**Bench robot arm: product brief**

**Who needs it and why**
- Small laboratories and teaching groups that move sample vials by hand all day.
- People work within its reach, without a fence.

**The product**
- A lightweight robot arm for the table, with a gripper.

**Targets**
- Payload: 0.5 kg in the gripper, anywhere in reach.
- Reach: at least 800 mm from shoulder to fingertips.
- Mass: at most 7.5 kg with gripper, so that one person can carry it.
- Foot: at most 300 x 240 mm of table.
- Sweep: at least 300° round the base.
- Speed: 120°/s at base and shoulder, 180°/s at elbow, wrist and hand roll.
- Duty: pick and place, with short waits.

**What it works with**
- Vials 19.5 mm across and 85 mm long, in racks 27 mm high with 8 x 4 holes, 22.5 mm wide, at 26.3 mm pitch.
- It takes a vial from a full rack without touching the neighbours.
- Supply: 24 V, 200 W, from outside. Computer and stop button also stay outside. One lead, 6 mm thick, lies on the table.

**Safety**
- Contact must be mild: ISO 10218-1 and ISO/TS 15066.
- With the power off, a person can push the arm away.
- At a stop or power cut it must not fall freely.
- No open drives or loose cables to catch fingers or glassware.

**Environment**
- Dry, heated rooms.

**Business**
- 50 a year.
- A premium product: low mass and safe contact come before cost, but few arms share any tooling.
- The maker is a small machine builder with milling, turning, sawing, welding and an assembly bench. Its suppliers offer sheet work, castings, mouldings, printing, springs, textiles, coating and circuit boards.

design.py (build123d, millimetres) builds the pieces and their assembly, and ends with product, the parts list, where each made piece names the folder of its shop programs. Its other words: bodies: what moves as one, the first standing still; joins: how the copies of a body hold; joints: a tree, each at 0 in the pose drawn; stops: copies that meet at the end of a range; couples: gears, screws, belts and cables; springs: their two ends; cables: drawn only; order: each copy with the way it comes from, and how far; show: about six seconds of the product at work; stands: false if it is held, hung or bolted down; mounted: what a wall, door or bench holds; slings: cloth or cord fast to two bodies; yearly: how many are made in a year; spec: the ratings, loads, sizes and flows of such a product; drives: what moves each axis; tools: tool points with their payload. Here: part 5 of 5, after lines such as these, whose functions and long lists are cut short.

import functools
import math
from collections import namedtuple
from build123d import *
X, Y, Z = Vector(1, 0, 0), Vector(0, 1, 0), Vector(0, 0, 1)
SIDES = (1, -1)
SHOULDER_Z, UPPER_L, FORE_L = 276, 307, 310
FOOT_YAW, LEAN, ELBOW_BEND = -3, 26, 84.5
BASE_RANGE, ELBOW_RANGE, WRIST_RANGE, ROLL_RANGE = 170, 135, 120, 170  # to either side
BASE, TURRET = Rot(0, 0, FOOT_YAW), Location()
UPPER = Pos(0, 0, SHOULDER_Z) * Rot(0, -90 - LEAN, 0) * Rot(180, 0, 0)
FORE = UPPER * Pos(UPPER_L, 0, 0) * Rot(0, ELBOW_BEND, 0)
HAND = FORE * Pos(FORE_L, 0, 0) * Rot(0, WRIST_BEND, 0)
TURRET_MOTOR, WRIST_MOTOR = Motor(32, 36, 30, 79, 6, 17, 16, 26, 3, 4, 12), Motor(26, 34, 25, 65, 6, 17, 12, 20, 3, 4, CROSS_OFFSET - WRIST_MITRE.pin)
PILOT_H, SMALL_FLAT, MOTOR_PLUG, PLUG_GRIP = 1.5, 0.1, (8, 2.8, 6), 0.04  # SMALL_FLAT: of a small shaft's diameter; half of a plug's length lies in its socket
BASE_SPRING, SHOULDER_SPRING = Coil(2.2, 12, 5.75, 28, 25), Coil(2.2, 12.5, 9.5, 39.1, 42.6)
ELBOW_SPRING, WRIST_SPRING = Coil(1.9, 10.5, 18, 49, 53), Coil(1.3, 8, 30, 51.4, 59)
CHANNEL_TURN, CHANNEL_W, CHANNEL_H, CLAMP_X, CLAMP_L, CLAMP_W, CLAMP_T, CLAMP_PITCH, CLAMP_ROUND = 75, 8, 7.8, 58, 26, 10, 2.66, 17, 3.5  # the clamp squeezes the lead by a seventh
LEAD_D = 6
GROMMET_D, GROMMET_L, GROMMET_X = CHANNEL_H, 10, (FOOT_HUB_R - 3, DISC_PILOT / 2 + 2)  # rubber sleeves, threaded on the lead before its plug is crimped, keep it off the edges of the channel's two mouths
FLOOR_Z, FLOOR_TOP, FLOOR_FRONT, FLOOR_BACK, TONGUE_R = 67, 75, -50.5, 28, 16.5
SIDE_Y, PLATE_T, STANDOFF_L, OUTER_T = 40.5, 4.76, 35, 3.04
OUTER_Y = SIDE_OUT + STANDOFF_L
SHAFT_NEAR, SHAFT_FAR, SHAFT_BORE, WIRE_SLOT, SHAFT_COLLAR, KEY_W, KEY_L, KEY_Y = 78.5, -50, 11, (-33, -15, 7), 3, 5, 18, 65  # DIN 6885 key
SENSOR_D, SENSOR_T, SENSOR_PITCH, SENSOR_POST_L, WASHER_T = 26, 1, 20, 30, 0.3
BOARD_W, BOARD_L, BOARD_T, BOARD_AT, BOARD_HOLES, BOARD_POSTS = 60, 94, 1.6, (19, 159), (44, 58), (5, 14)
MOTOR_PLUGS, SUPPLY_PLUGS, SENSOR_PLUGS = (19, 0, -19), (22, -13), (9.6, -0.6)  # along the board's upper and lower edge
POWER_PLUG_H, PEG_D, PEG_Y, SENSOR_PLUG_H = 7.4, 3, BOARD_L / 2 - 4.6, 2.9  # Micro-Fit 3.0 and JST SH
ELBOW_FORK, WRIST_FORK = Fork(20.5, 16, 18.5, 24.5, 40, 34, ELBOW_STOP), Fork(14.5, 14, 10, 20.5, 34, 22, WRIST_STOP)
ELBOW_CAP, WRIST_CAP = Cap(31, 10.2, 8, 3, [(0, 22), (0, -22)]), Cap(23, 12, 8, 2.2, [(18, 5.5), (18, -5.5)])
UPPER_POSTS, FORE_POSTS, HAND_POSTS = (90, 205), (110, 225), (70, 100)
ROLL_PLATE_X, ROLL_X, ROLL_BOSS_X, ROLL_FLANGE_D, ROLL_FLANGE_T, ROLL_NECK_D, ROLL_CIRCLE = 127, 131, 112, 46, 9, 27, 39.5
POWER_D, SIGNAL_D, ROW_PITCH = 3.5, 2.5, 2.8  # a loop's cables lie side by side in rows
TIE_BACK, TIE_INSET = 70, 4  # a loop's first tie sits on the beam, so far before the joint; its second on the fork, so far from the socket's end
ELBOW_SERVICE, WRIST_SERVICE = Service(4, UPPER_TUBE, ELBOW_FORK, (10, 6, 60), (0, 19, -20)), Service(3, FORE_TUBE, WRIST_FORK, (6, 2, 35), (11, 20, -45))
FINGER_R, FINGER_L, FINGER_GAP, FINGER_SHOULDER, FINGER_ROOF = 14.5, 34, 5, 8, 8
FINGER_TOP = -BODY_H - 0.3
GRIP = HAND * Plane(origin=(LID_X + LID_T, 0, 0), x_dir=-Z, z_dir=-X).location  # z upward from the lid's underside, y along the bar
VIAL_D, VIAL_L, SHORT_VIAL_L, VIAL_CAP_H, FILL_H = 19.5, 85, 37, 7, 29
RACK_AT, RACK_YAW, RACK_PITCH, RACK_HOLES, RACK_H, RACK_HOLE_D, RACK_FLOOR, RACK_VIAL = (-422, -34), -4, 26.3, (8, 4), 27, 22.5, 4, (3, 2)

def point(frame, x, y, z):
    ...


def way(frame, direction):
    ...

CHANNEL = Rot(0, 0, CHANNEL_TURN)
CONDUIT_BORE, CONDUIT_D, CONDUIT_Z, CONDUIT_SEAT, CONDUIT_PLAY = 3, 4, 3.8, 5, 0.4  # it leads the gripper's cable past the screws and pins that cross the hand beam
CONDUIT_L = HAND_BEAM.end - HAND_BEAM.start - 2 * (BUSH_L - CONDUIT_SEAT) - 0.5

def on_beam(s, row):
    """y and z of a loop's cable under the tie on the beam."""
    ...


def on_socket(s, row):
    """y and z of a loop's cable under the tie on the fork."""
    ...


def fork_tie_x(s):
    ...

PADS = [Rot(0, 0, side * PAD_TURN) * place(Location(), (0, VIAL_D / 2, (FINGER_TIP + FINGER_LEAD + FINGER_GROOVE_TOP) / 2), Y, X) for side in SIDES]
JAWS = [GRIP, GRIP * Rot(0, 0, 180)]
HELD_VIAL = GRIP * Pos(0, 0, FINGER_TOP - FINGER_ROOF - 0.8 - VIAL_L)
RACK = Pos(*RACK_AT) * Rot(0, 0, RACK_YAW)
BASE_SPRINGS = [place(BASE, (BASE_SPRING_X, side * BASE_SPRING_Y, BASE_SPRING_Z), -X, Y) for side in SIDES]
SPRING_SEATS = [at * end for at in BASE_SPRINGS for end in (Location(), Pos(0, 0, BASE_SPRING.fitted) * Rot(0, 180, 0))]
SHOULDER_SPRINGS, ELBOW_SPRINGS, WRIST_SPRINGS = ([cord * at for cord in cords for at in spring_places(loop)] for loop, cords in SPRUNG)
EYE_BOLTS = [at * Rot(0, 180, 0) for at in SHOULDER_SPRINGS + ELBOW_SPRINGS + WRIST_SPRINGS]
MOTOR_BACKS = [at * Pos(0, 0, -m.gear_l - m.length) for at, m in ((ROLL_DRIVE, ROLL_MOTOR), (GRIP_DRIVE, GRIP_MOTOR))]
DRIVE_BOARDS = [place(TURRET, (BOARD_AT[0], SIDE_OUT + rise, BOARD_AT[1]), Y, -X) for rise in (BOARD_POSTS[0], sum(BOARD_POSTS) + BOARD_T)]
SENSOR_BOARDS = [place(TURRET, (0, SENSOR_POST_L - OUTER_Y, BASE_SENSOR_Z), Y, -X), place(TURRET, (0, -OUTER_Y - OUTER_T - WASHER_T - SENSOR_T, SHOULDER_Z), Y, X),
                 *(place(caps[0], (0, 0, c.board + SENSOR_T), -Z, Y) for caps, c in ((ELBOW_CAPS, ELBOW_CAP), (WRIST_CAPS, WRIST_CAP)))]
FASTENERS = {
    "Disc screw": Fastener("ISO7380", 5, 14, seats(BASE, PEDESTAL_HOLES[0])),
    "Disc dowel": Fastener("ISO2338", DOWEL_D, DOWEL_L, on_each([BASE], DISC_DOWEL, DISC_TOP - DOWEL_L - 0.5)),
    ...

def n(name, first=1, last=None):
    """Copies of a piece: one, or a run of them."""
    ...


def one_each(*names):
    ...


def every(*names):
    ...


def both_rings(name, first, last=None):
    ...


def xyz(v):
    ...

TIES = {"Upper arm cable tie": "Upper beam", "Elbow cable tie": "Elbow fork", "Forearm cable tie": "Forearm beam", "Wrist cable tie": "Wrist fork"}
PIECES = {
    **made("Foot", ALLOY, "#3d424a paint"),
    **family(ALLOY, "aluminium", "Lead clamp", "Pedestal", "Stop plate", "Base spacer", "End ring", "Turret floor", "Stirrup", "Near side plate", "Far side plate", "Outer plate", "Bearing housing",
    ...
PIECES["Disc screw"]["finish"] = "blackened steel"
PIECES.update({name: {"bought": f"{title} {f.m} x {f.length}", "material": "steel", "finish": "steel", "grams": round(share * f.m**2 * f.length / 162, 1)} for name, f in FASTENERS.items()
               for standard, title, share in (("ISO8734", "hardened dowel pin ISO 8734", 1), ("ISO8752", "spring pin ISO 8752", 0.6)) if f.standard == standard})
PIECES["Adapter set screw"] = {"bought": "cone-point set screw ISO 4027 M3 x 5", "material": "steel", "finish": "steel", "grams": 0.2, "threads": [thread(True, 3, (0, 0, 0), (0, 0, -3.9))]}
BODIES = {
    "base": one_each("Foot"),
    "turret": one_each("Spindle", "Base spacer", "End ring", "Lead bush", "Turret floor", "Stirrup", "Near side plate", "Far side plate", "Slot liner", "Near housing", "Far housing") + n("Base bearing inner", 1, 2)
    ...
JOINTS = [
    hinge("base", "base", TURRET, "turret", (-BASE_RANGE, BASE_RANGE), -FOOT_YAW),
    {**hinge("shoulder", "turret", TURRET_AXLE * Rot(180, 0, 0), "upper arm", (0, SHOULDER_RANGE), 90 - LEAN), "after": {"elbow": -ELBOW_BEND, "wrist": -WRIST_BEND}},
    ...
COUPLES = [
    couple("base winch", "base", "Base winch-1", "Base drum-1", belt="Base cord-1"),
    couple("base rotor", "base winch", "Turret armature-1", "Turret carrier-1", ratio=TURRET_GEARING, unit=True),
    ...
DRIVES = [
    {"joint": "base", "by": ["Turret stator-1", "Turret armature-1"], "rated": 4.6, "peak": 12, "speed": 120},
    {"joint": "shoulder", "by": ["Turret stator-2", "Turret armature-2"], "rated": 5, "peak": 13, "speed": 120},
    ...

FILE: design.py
# The sleeve's two lengths are sewn together through their lap, and the knit stretches over the joints. Hook-and-loop tape holds its top hem and the lap on the guards,
# and the cuff clamps its lower hem; that seam and the tape are left undrawn
JOINS = [
    *([a, b, "press"] for a, b in [("Disc dowel-1", "Foot-1"), *((pin, "Turret floor-1") for pin in every("Base stop pin") + n("Plate dowel", 1, 4)), *((pin, "Beam block-1") for pin in n("Plate dowel", 5, 6)),
                                   *((pin, "Stirrup-1") for pin in every("Stirrup dowel")), *((post, "Near side plate-1") for post in n("Locating post", 1, 2)),
                                   ("Shaft pin-1", "Beam block-1"), ("Root pin-1", "Beam block-1"), ("Beam pin-1", "Elbow fork-1"), ("Beam pin-2", "Wrist fork-1"), ("Beam pin-3", "Roll plate-1"),
                                   ("Shoulder stop pin-1", "Shoulder pulley-1"), ("Elbow stop pin-1", "Elbow head-1"), ("Wrist stop pin-1", "Wrist head-1"), ("Stop pin-1", "Gripper body-1"),
                                   *zip(every("Drum pin"), n("Base winch") + n("Motor drum", 1, 4)), *zip(every("Hub pin"), n("Shoulder drum") + n("Elbow mitre gear", 1, 2) + n("Wrist mitre gear", 1, 2)),
                                   *((seat, f"Base spring-{k // 2 + 1}") for k, seat in enumerate(n("Spring seat", 1, 4))), *zip(n("Motor plug", 1, 2), one_each("Roll motor", "Grip motor")),
                                   ("Vial cap-1", "Vial-1"), ("Vial cap-2", "Short vial-1"), ("Base bearing inner-2", "Spindle-1"), ("Roll bearing inner-1", "Roll spindle-1"),
                                   *((ring, "Pedestal-1") for ring in n("Drum bearing inner", 1, 2)), *((ring, "Shoulder shaft-1") for ring in n("Shoulder bearing inner", 1, 2))]),
    *([a, b, "glue"] for a, b in [("Magnet ring-1", "Pedestal-1"), ("Lead bush-1", "End ring-1"), ("Sensor magnet-1", "Shoulder shaft-1"), ("Sensor magnet-2", "Elbow shaft-1"), ("Small sensor magnet-1", "Wrist shaft-1"), ("Upper beam-1", "Beam block-1"),
                                  ("Elbow head-1", "Upper beam-1"), ("Forearm beam-1", "Elbow fork-1"), ("Wrist head-1", "Forearm beam-1"), ("Hand beam-1", "Wrist fork-1"), ("Roll plate-1", "Hand beam-1"),
                                  ("Pinion-1", "Roll motor shaft-1"), ("Pinion-2", "Grip motor shaft-1"), ("Bridge bearing outer-1", "Gear bridge-1"), *((bush, "Hand beam-1") for bush in n("Cable bush", 1, 2)),
                                  *((pin, f"Wrist pulley-{k // 2 + 1}") for k, pin in enumerate(every("Wrist pulley dowel"))),
                                  *zip(n("Elbow bearing outer", 1, 2), n("Relay pulley", 1, 2)),
                                  *zip(n("Drum bearing outer", 1, 2), one_each("Base drum", "Lower base drum")), *((pad, f"Finger-{k // 2 + 1}") for k, pad in enumerate(n("Finger pad", 1, 4)))]),
    *([end, cord, "tie"] for j, cord in enumerate(n("Shoulder cord", 1, 2) + n("Elbow cord", 1, 2) + n("Wrist cord", 1, 2)) for name in ("Cord eye", "Adjuster") for end in n(name, 2 * j + 1, 2 * j + 2)),
    *([buckle, cord, "tie"] for buckle, cord in zip(n("Turnbuckle", 1, 2), n("Forearm cord", 1, 2))),
    *([*one_each(tie, seat), "tie"] for tie, seat in TIES.items()),
    ["Near upper sleeve-1", "Far upper sleeve-1", "sew"], ["Near lower sleeve-1", "Far lower sleeve-1", "sew"],
]
STOPS = [{"joint": joint["name"], "at": end, "between": one_each(*pair)} for joint, pair in zip(JOINTS, (
    ("Base stop pin", "Stop plate"), ("Shoulder stop pin", "Bearing housing"), ("Elbow stop pin", "Elbow fork"), ("Wrist stop pin", "Wrist fork"), ("Stop pin", "Cuff"))) for end in joint["range"]]
SPRINGS = [{"copy": f"{name} spring-{k + 1}", "from": [body, xyz(at.position)], "to": [body, xyz(point(at, 0, 0, coil.fitted))]}
           for name, body, coil, places in (("Base", "base", BASE_SPRING, BASE_SPRINGS), ("Shoulder", "turret", SHOULDER_SPRING, SHOULDER_SPRINGS), ("Elbow", "upper arm", ELBOW_SPRING, ELBOW_SPRINGS),
                                            ("Wrist", "upper arm", WRIST_SPRING, WRIST_SPRINGS)) for k, at in enumerate(places)]


# ---------------------------------------------------------------- order of assembly
def put(copies, direction=None, travel=None, frame=TURRET):
    copies = [copies] if isinstance(copies, str) else copies
    return {"put": copies, **({"from": xyz(way(frame, direction)), "travel": travel} if direction else {})}


def drive_in(name, first=1, last=None, extra=4):
    """Screws and pins go in along their own axes, those that lie alike in one step."""
    f, steps = FASTENERS[name], {}
    for k in range(first, (last or len(f.places)) + 1):
        steps.setdefault(tuple(round(c, 4) + 0 for c in way(f.places[k - 1], Z)), []).append(f"{name}-{k}")
    return [put(copies, direction, f.length + extra) for direction, copies in steps.items()]


def from_both_sides(name, first, travel):
    return [put(f"{name}-{first + k}", Y * -side, travel) for k, side in enumerate(SIDES)]


def group(name, *steps):
    return {"group": name, "steps": list(steps)}


def gearmotor_parts(name, k=1):
    return [f"{name} {part}-{k}" for part in ("gearhead", "carrier", "stator", "armature")]


def with_bearing(name, k, bearing, j, inward):
    """A pulley or housing is given its bearing from the side that faces the arm's middle."""
    return group(f"{name} {k}", put(f"{name}-{k}"), put(both_rings(bearing, j), inward, 15))


def strung(name, k):
    """Loop k of a joint with its two springs, their eyes and their adjusters."""
    steps = []
    for spring in (2 * k - 1, 2 * k):
        j = 4 * ("Shoulder", "Elbow", "Wrist").index(name) + spring
        bolt = EYE_BOLTS[j - 1]
        steps += [group(f"adjusted spring {j}", put(f"{name} spring-{spring}"), put(f"Cord eye-{j}", -Z, 6, bolt), put(f"Eye bolt-{j}", Z, 6, bolt), put(f"Adjuster nut-{j}", Z, 12, bolt), put(f"Adjuster-{j}", Z, 12, bolt)),
                  put(f"@adjusted spring {j}", -Y, 20, bolt)]
    return steps + [{"put": [f"{name} cord-{k}"], "in_place": "wound"}]


def buckled(k):
    """Forearm loop k with its turnbuckle."""
    return [put(f"Turnbuckle-{k}", -Z, 20, FORE), {"put": [f"Forearm cord-{k}"], "in_place": "wound"}]


def seated(k):
    """A base spring between its seats."""
    return [group(f"base spring {k}", put(f"Base spring-{k}"), *(put(f"Spring seat-{j}", -Z, 6, SPRING_SEATS[j - 1]) for j in (2 * k - 1, 2 * k))), put(f"@base spring {k}", Z, 30)]


def winch(k, name, motor, bush=(), bridge=()):
    """A cross shaft with its gear, drums and bearings, and its motor on the bracket. Over a bridge, the cross shaft's gear comes into mesh at a slant."""
    near, far = 2 * k, 2 * k + 1
    return [group(f"{name} winch", put(f"{motor} cross shaft-1"), put(f"{motor} mitre gear-2", -Y, 40), *drive_in("Hub pin", far, far), *from_both_sides("Motor drum", near - 1, 30), *drive_in("Drum pin", near, far),
                  put(both_rings("Flanged bearing", near), -Y, 10), put(both_rings("Flanged bearing", far), Y, 10)),
            group(f"{name} motor", put(f"{motor} bracket-1"), put(gearmotor_parts(motor), X, 30, UPPER), *drive_in("Gearhead screw", 5 + 4 * k, 8 + 4 * k), *bush, put(f"{motor} mitre gear-1", -X, 20, UPPER), *drive_in("Hub pin", near, near), *bridge),
            group(f"{name} drive", put(f"@{name} motor"), put(f"@{name} winch", (Y - X).normalized() if bridge else -X, 40, UPPER))]


ORDER = [
    put("Foot-1"), *drive_in("Disc dowel"),
    group("pedestal", put("Pedestal-1"), put(both_rings("Base bearing", 2), Z, 15)), put("@pedestal", Z, 20), *drive_in("Disc screw"),
    *seated(1), *seated(2), *drive_in("Tension screw"), put("Magnet ring-1", Z, 20),
    with_bearing("Lower base drum", 1, "Drum bearing", 2, Z), put("@Lower base drum 1", Z, 30), with_bearing("Base drum", 1, "Drum bearing", 1, Z), put("@Base drum 1", Z, 30), put("Stop plate-1", Z, 10), *drive_in("Stop plate screw"),
    group("stirrup", put("Stirrup-1"), *drive_in("Stirrup dowel"), put(both_rings("Flanged bearing", 6), Z, 25)),
    group("turret floor", put("Turret floor-1"), *drive_in("Base stop pin"), *drive_in("Plate dowel", 1, 4), put("Spindle-1", Z, 70), *drive_in("Spindle screw"), put("Far side plate-1", Y, 45), *drive_in("Side plate screw", 5, 8),
          put(gearmotor_parts("Turret", 1), Z, 30), *drive_in("Gearhead screw", 1, 4), put("Base winch-1", -Z, 20), *drive_in("Drum pin", 1, 1), put("@stirrup", -Z, 10), *drive_in("Stirrup screw")),
    put("@turret floor", Z, 60), put("Base spacer-1", -Z, 60), put(both_rings("Base bearing", 1), -Z, 30),
    group("end ring", put("End ring-1"), put("Lead bush-1", Z, 10)), put("@end ring", -Z, 25), *drive_in("End ring screw"),
    {"put": n("Base cord", 1, 2), "in_place": "wound"}, put(n("Lead grommet", 1, 2), -Z, 10), put("Lead clamp-1", -Z, 10), *drive_in("Lead clamp screw"),
    group("near side plate", put("Near side plate-1"), put(n("Locating post", 1, 2), -Y, 10)), put("@near side plate", -Y, 20), *drive_in("Side plate screw", 1, 4),
    put(gearmotor_parts("Turret", 2), Y, 130), *drive_in("Gearhead screw", 5, 8), put("Shoulder drum-1", -Y, 25), *drive_in("Hub pin", 1, 1),
    put("Slot liner-1", Z, 260), *drive_in("Liner screw"),
    *winch(1, "elbow", "Elbow", bridge=[group("gear bridge", put("Gear bridge-1"), put(both_rings("Bridge bearing", 1), X, 15, UPPER)), put("@gear bridge", -X, 20, UPPER), *drive_in("Bridge screw")]),
    *winch(2, "wrist", "Wrist", bush=[put("Gear bush-1", -X, 20, UPPER)]),
    group("upper beam", put("Beam block-1"), put("Upper beam-1", X, 40, UPPER), *drive_in("Root pin"), put("Elbow head-1", X, 30, UPPER), *drive_in("Elbow stop pin"), *drive_in("Plate dowel", 5, 6)),
    group("upper arm", put("Far tail plate-1"), put("@elbow drive", -Y, 80), put("@wrist drive", -Y, 80), put("@upper beam", -Y, 80), put("Near tail plate-1", -Y, 20), *drive_in("Bracket screw"), *drive_in("Beam block screw"),
          put("Inner root cover-1", -X, 120), *drive_in("Root cover screw", 3, 4)),
    put("@upper arm", Z, 230), *from_both_sides("Shoulder spacer", 1, 20),
    *(with_bearing("Bearing housing", k + 1, "Shoulder bearing", k + 1, Y * side) for k, side in enumerate(SIDES)),
    # The shaft is pressed into the near bearing on the bench, with a sleeve under the inner ring; the far bearing is pressed on with the shaft's near end on the anvil.
    group("shoulder shaft", put("@Bearing housing 1"), put("Shoulder shaft-1", -Y, 110)), put("@shoulder shaft", -Y, 110), put("@Bearing housing 2", Y, 15), *drive_in("Bearing housing screw"),
    *drive_in("Shaft pin", extra=20), put("Key-1", X, 10, UPPER), group("shoulder pulley", put("Shoulder pulley-1"), *drive_in("Shoulder stop pin")),
    put("@shoulder pulley", -Y, 40), *drive_in("Hub set screw", 1, 1, 40), put("Sensor magnet-1", -Y, 5),
    *strung("Shoulder", 1), *strung("Shoulder", 2),
    *(with_bearing("Relay pulley", k + 1, "Elbow bearing", k + 1, Y * side) for k, side in enumerate(SIDES)), *from_both_sides("Elbow spacer", 1, 10), put("@Relay pulley 1", -Y, 15), put("@Relay pulley 2", Y, 15),
    group("forearm", put("Elbow fork-1"), put("Forearm beam-1", X, 30, FORE), *drive_in("Beam pin", 1, 1), put("Wrist head-1", X, 30, FORE), *drive_in("Wrist stop pin"), put("Wrist shaft-1", -Y, 30), *drive_in("Small set screw")),
    put("@forearm", X, 50, FORE), put("Elbow shaft-1", -Y, 70), *drive_in("Hub set screw", 2, 2), put("Elbow spacer-3", Y, 20),
    *(with_bearing("Elbow pulley", k + 1, "Elbow bearing", k + 3, Y * side) for k, side in enumerate(SIDES)), put("@Elbow pulley 1", -Y, 15), put("@Elbow pulley 2", Y, 15), *drive_in("Elbow pulley screw"), put("Sensor magnet-2", -Y, 5),
    put("Wrist spacer-1", Y, 15), *(with_bearing("Wrist pulley", k + 1, "Wrist bearing", k + 1, Y * side) for k, side in enumerate(SIDES)), put("@Wrist pulley 1", -Y, 15), put("@Wrist pulley 2", Y, 15),
    group("roll spindle", put("Roll spindle-1"), put(both_rings("Roll bearing", 1), -Z, 75)),
    group("roll housing", put("Roll housing-1"), put("@roll spindle", Z, 85), put(both_rings("Roll bearing", 2), -Z, 25)),
    group("hand beam", put("Hand beam-1"), put("Cable bush-1", Z, 10), put("Conduit-1", -Z, CONDUIT_L + 3), put("Cable bush-2", -Z, 10)),
    group("hand", put("Roll plate-1"), put(one_each("Roll motor", "Roll motor shaft"), Z, 20), *drive_in("Roll motor screw"), put("Motor plug-1", Z, 6), put("Pinion-1", -Z, 10), put("@roll housing", -Z, 20), *drive_in("Roll housing screw"),
          put("@hand beam", Z, 30), *drive_in("Beam pin", 3, 3), put("Wrist fork-1", Z, 30), *drive_in("Beam pin", 2, 2)),
    put("@hand", -Z, 50), *drive_in("Wrist pulley dowel"), *drive_in("Wrist pulley screw"), put("Small sensor magnet-1", -Y, 10),
    *strung("Wrist", 1), *strung("Wrist", 2), *strung("Elbow", 1), *strung("Elbow", 2), *buckled(1), *buckled(2),
    *(group(f"{name} sensor", put(f"{name} cap-1"), put(f"Sensor board-{k + 3}", Y, 15), *drive_in("Cap sensor screw", 2 * k + 1, 2 * k + 2)) for k, name in enumerate(("Elbow", "Wrist"))),
    put("@Elbow sensor", -Y, 15), put("Elbow cap-2", Y, 15), put("@Wrist sensor", -Y, 15), put("Wrist cap-2", Y, 15), *drive_in("Cap screw", extra=12),
    {"put": one_each(*TIES), "in_place": "tied"},
    put("Outer root cover-1", X, 120), *drive_in("Root cover screw", 1, 2), *drive_in("Root post screw", extra=40),
    put("Inner upper guard-1", -Z, 60, UPPER), put("Outer upper guard-1", Z, 60, UPPER), *drive_in("Upper guard screw", extra=40),
    put(one_each("Far forearm guard", "Far hand guard"), Y, 40), put(one_each("Near forearm guard", "Near hand guard"), -Y, 40), *drive_in("Guard screw", extra=30),
    put("Far lower sleeve-1", Y, 45), put("Near lower sleeve-1", -Y, 45), put("Far upper sleeve-1", Y, 50), put("Near upper sleeve-1", -Y, 50), put("Cuff-1", -Z, 30), *drive_in("Cuff screw"),
    put(n("Short board standoff", 1, 4), Y, 10), put("Drive board-1", Y, 10), put(n("Long board standoff", 1, 4), Y, 10), put("Drive board-2", Y, 10), *drive_in("Board screw"),
    put(n("Plate standoff", 1, 3), -Y, 10), put(n("Plate standoff", 4, 6), Y, 10),
    group("near outer plate", put("Outer plate-1"), put(both_rings("Flanged bearing", 1), Y, 10), put(n("Sensor standoff", 1, 2), Y, 10), *drive_in("Base sensor screw", 3, 4), put("Sensor board-1", Y, 10), *drive_in("Base sensor screw", 1, 2),
          put(n("Sensor washer", 1, 2), -Y, 5), put("Sensor board-2", -Y, 10), *drive_in("Shoulder sensor screw")),
    put("@near outer plate", -Y, 45), put("Outer plate-2", Y, 10), *drive_in("Outer plate screw"),
    put("Near housing-1", -Y, 100), put("Far housing-1", Y, 100), put(n("Liner cap", 1, 2), Z, 70), *drive_in("Rim screw"),
    group("jaw pair", put("Jaw-1"), put("Jaw-2", -Y, 75, GRIP)), group("jaws", put("Gripper body-1"), put("@jaw pair", Z, 30)),
    *(group(f"finger {k}", put(f"Finger-{k}"), *(put(f"Finger pad-{2 * k - 1 + j}", -Z, 4, jaw * at) for j, at in enumerate(PADS))) for k, jaw in enumerate(JAWS, 1)),
    group("gripper", put("Gripper lid-1"), put(one_each("Grip motor", "Grip motor shaft"), Z, 15), *drive_in("Grip motor screw"), put("Pinion-2", -Z, 10), put("Adapter-1", Z, 50), *drive_in("Adapter screw"),
          put("@jaws", -Z, 15), *drive_in("Lid screw"), *drive_in("Stop pin"), put("@finger 1", -Z, 10), put("@finger 2", -Z, 10), *drive_in("Finger screw", extra=35), put("Motor plug-2", Z, 6)),
    put("@gripper", -Z, 45), *drive_in("Adapter set screw"),
    group("vial", put("Vial-1"), put("Sample-1", Z, VIAL_L), put("Vial cap-1", Z, 10)), put("@vial", -Z, 35),
    put("Vial rack-1", Z, 30), group("short vial", put("Short vial-1"), put("Short sample-1", Z, SHORT_VIAL_L), put("Vial cap-2", Z, 10)), put("@short vial", Z, 30),
]


def run(body, frame, *stations):
    return [[body, xyz(point(frame, *spot)), xyz(way(frame, heading).normalized())] for spot, heading in stations]


def cable(d, *runs, finish="black rubber"):
    return {"d": d, "finish": finish, "through": [station for stations in runs for station in stations]}


def socket(board, x, edge, height, leaving):
    """The mouth of a socket on a drive board's upper (1) or lower (-1) edge."""
    return run("turret", DRIVE_BOARDS[board], ((x, edge * BOARD_L / 2, BOARD_T + height / 2), Y * (edge if leaving else -edge)))


def motor_socket(board, k):
    return socket(board, MOTOR_PLUGS[k], 1, POWER_PLUG_H, True)


def sensor_socket(board, k):
    return socket(board, SENSOR_PLUGS[k], -1, SENSOR_PLUG_H, True)


def sensor_end(body, k):
    return run(body, SENSOR_BOARDS[k], ((0, SENSOR_D / 2 - 1.5, -SENSOR_PLUG_H / 2), -Y))


def plug_end(body, k):
    return run(body, MOTOR_BACKS[k], ((0, 0, -MOTOR_PLUG[2] / 2), Z))


def through_shaft(x, z):
    return run("upper arm", UPPER, ((x, SHAFT_FAR, z), Y), ((x, WIRE_SLOT[0] - 1, z), Y))


def outside_far_plate(x, lane):
    """From the second board's lower edge, up the outside of the outer plate and in at the shoulder axis."""
    y, mouth = OUTER_Y + OUTER_T + 2, point(UPPER, lane[0], 0, lane[1])
    return run("turret", TURRET, ((x, y - 8.2, 103.5), Y), ((x, y, 112), Z), ((x, y, 215), Z), ((mouth.X, y, mouth.Z - 8), Z), ((mouth.X, y - 8, mouth.Z), -Y))


def service_loop(s, row, before, behind, length):
    """From the tie on the beam over the joint. before, behind: a body and its frame; length: of the link before."""
    (y, z), x = on_beam(s, row), length - TIE_BACK
    heading = lambda slope: way(Rot(0, -slope, 0), X)
    return run(*before, ((x, y, z), X), ((x + s.rise[0], y, z + s.rise[1]), heading(s.rise[2]))) + run(*behind, ((s.fall[0], y, s.fall[1]), heading(s.fall[2])))


def under_fork_tie(s, row):
    return (fork_tie_x(s), *on_socket(s, row)), X


def to_elbow(lane, row):
    """Out of the shoulder shaft, along the upper beam and through the elbow's loop to the tie on the fork. lane: its place in the shaft."""
    x, z = lane
    y, rise = -20 - x, 15 + z
    inner = -6.4 - (x - 0.7)
    return (through_shaft(x, z) + run("upper arm", UPPER, ((x + 10, y - 1, z), X), ((34, y, rise + 3), (1, 0.25, 0.5)), ((66, inner - 1, rise + 4), (1, 0.1, -0.15)), ((UPPER_POSTS[0], inner, rise), X),
                                      ((UPPER_POSTS[1], inner, rise), X))
            + service_loop(ELBOW_SERVICE, row, ("upper arm", UPPER), ("forearm", FORE), UPPER_L) + run("forearm", FORE, under_fork_tie(ELBOW_SERVICE, row)))


def to_wrist(row):
    """Along the forearm's beam and into the wrist's loop."""
    return run("forearm", FORE, ((FORE_POSTS[0], *on_beam(WRIST_SERVICE, row)), X)) + service_loop(WRIST_SERVICE, row, ("forearm", FORE), ("hand", HAND), FORE_L)


ELBOW_LANE, WRIST_LANE, ROLL_LANE, GRIP_LANE, WRIST_SENSOR_LANE, ELBOW_SENSOR_LANE = (-2.6, -1.8), (-2.6, 1.8), (3.4, -1.4), (3.4, 1.4), (0.7, -1.4), (0.7, 1.4)
LEAD_Z, LEAD_BEND = (CHANNEL_H + CLAMP_T) / 2, 19
MOTOR_L = TURRET_MOTOR.gear_l + TURRET_MOTOR.length
# Rails, both from an outside 24 V 200 W supply through the one lead, which also carries the CAN pair:
#   motor rail, 24 V 8.3 A, through the changeover contactor of the outside stop button; a 6.3 A fuse on each drive board;
#   logic rail, 24 V 0.3 A, stays on; behind a 0.5 A fuse, each drive board makes 3.3 V 0.5 A from it for its controller, encoders and joint sensors.
# The lead ends on J1 of drive board 1, and the link cable joins its J5 to J1 of drive board 2.
# A motor's cable has two power cores and four for its encoder; each motor has a DRV8873 bridge (10 A) with current sensing.
#   Drive board 1: J2 base motor (5.7 A peak), J3 grip motor (0.2 A), J4 shoulder motor (5.7 A); J6 base sensor, J7 shoulder sensor.
#   Drive board 2: J2 elbow motor (7.7 A peak), J3 wrist motor (3.4 A), J4 roll motor (0.3 A); J6 elbow sensor, J7 wrist sensor.
# Shoulder, elbow and wrist sensors are absolute; the base sensor counts the poles of its ring from a stop pin.
# The arm has no brakes and no fan. At a stop or a power cut the contactor drops out and shorts the arm's side of the motor rail through 0.2 ohm:
# each motor then brakes through its bridge's diodes, and the arm sinks to the table or to its stop pins instead of falling.
# With the lead pulled out, a changeover relay behind each drive board's fuse does the same: it joins the bridges to the motor rail only above 18 V,
# and otherwise shorts them through 0.2 ohm. It is lower than the 12.8 mm between board 2 and the outer plate.
# The cables are threaded before the covers go on, and their plugs are crimped and fitted after threading.
# On the hand, the gripper's cable is held by the bush of its conduit and slides in it: with the wrist bent back, its loop lets the gripper be drawn out of the spindle and unplugged.
# The lead's jacket ends behind its clamp, and its loose cores twist in the spindle; drawn as one cable
CABLES = [
    cable(LEAD_D, run("base", TURRET, ((450, -45, 3), (-1, 0.2, 0)), ((352, 0, 3), (-0.55, 0.83, 0)), ((340, 50, 3), (-0.15, 1, 0)), ((325, 100, 3), (-0.55, 0.83, 0)), ((262, 125, 3), (-1, 0.1, 0)), ((85, 135, 3), -X)),
          run("base", BASE * CHANNEL, ((105, 0, 3), -X), ((GROMMET_X[0], 0, GROMMET_D / 2), -X), ((CLAMP_X, 0, LEAD_Z), -X), ((GROMMET_X[1] + GROMMET_L / 2, 0, GROMMET_D / 2), -X),
              ((LEAD_BEND, 0, GROMMET_D / 2), -X), ((0, 0, GROMMET_D / 2 + LEAD_BEND), Z)),
          run("turret", TURRET, ((0, 0, 74), Z), ((-2, 19, 93), (-0.08, 1, 0)), ((-3, 36.5, 93), Y)), socket(0, SUPPLY_PLUGS[0], -1, POWER_PLUG_H, False)),
    cable(4, socket(0, SUPPLY_PLUGS[1], -1, POWER_PLUG_H, True), run("turret", TURRET, ((14.5, 63.4, 93.5), (-35, 15.6, 0))), socket(1, SUPPLY_PLUGS[0], -1, POWER_PLUG_H, False)),
    cable(POWER_D, motor_socket(0, 0), run("turret", TURRET, ((-13, 59, 219.5), (-28, 7.4, 0)), ((-26, 63, 206), -Z), ((-26, 63, FLOOR_TOP + MOTOR_L), -Z))),
    cable(POWER_D, motor_socket(0, 2), run("turret", TURRET, ((45, 65, 218), (14, 19, 0)), ((52, 74.5, 206), -Z), ((52.5, 72, 125), -Z), ((51, 69, 93.7), (-0.2, 0, -0.98)))),
    cable(POWER_D, motor_socket(1, 0), run("turret", TURRET, ((0, 70, 255), Z)), through_shaft(*ELBOW_LANE), run("upper arm", UPPER, ((-12.5, -22.5, -1.8), (-1, 0.2, 0)), ((-21, -13, -1.8), Y))),
    cable(POWER_D, motor_socket(1, 1), run("turret", TURRET, ((7, 70, 255), (-0.25, 0, 1))), through_shaft(*WRIST_LANE),
          run("upper arm", UPPER, ((-13.5, -23, 1.8), -X), ((-25, -22.5, 13.5), Z), ((-13, -22, 26), X), ((3, -10, 29.5), (0.15, 1, 0.1)))),
    cable(SIGNAL_D, motor_socket(1, 2), run("turret", TURRET, ((18, 66, 236), (-0.6, -0.1, 0.8)), ((3, 63, 264), (-0.3, 0, 1))), to_elbow(ROLL_LANE, 0), to_wrist(0),
          run("hand", HAND, under_fork_tie(WRIST_SERVICE, 0), ((64, -12, 9), (0.3, -0.8, -0.6)), ((61, -17, -9), (-0.2, 0.6, -1))), plug_end("hand", 0)),
    cable(SIGNAL_D, motor_socket(0, 1), run("turret", TURRET, ((4, 60, 245), (-0.3, 0.1, 1))), to_elbow(GRIP_LANE, 1), to_wrist(1),
          run("hand", HAND, ((WRIST_FORK.yoke - 1, 0, CONDUIT_Z), X), ((ROLL_X + 1, 0, CONDUIT_Z), X)), plug_end("gripper", 1)),
    cable(SIGNAL_D, sensor_socket(1, 1), outside_far_plate(BOARD_AT[0] - SENSOR_PLUGS[1], WRIST_SENSOR_LANE), to_elbow(WRIST_SENSOR_LANE, 2), to_wrist(2),
          run("hand", HAND, under_fork_tie(WRIST_SERVICE, 2), ((63, 12, 10), (0.2, 1, -0.4)), ((55, 23, 2), (-1, 0.2, -0.3)), ((WRIST_CAP.r + 2, 23.2, 0), -X)), sensor_end("hand", 3)),
    cable(SIGNAL_D, sensor_socket(1, 0), outside_far_plate(BOARD_AT[0] - SENSOR_PLUGS[0], ELBOW_SENSOR_LANE), to_elbow(ELBOW_SENSOR_LANE, 3),
          run("forearm", FORE, ((82, 16, 9), (0, 1, -0.4)), ((66, 31, 1), (-1, 0.3, -0.15)), ((ELBOW_CAP.r, 35.6, 0), -X)), sensor_end("forearm", 2)),
    cable(SIGNAL_D, sensor_socket(0, 0), run("turret", TURRET, ((9.4, 44, 98.5), -Y), ((6, -30, 98.5), (-0.1, -1, 0)), ((1.5, -42, 98), (-0.2, -1, -0.1)), ((0, -51.7, 87), -Z)), sensor_end("turret", 0)),
    cable(SIGNAL_D, sensor_socket(0, 1), run("turret", TURRET, ((19.6, 44, 98.5), -Y), ((12.5, 24, 98.5), -Y), ((12, -46, 98.5), -Y), ((4, -76, 104), (-0.2, -1, 0.2)), ((0, -85.5, 115), Z), ((0, -85.5, 245), Z)), sensor_end("turret", 1)),
]


# ---------------------------------------------------------------- at work
def vial_at(x, y, z):
    """The joints' moves that put the foot of the vial there, hanging plumb."""
    out, up = math.hypot(x, y), z + (HAND.position - HELD_VIAL.position).Z - SHOULDER_Z
    bend = math.acos((out**2 + up**2 - UPPER_L**2 - FORE_L**2) / (2 * UPPER_L * FORE_L))
    shoulder = math.degrees(math.atan2(up, out) + math.atan2(FORE_L * math.sin(bend), UPPER_L + FORE_L * math.cos(bend))) - (90 - LEAN)
    elbow = math.degrees(bend) - ELBOW_BEND
    return {joint: round(angle, 2) for joint, angle in {"base": math.degrees(math.atan2(-y, -x)), "shoulder": shoulder, "elbow": elbow, "wrist": shoulder - elbow}.items()}


WELL, SHOWN_AT = point(RACK, 0, RACK_PITCH, RACK_FLOOR + 1), (-330, 400, 260)
SHOW = [{"move": move, "seconds": seconds} for move, seconds in (
    (vial_at(WELL.X, WELL.Y, RACK_H + 8), 0.7), (vial_at(*WELL), 0.4), ({"grip": 16}, 0.8), ({"grip": 0}, 0.8), (vial_at(WELL.X, WELL.Y, RACK_H + 8), 0.4),
    ({**vial_at(*SHOWN_AT), "roll": ROLL_RANGE}, 1.5), ({"wrist": vial_at(*SHOWN_AT)["wrist"] - 55}, 0.6), (dict.fromkeys(("base", "shoulder", "elbow", "wrist", "roll"), 0), 1.5))]

product = {
    "name": "Cord-driven robot arm",
    "yearly": 50,
    "pieces": PIECES,
    "bodies": BODIES,
    "joins": JOINS,
    "joints": JOINTS,
    "stops": STOPS,
    "couples": COUPLES,
    "drives": DRIVES,
    "springs": SPRINGS,
    "slings": [[f"{side} {length} sleeve-1", *ends] for length, ends in (("upper", ("upper arm", "forearm")), ("lower", ("hand", "forearm"))) for side in ("Near", "Far")],
    "cables": CABLES,
    "order": ORDER,
    "tools": [{"on": "Gripper body-1", "at": xyz(point(GRIP, 0, 0, FINGER_TOP - FINGER_L / 2)), "payload_kg": 0.5}],
    "show": SHOW,
    "spec": {"grams": 6000 + 220, "volts": 24, "watts": 200},
    "stands": False,
    "mounted": ["Foot-1"],
}
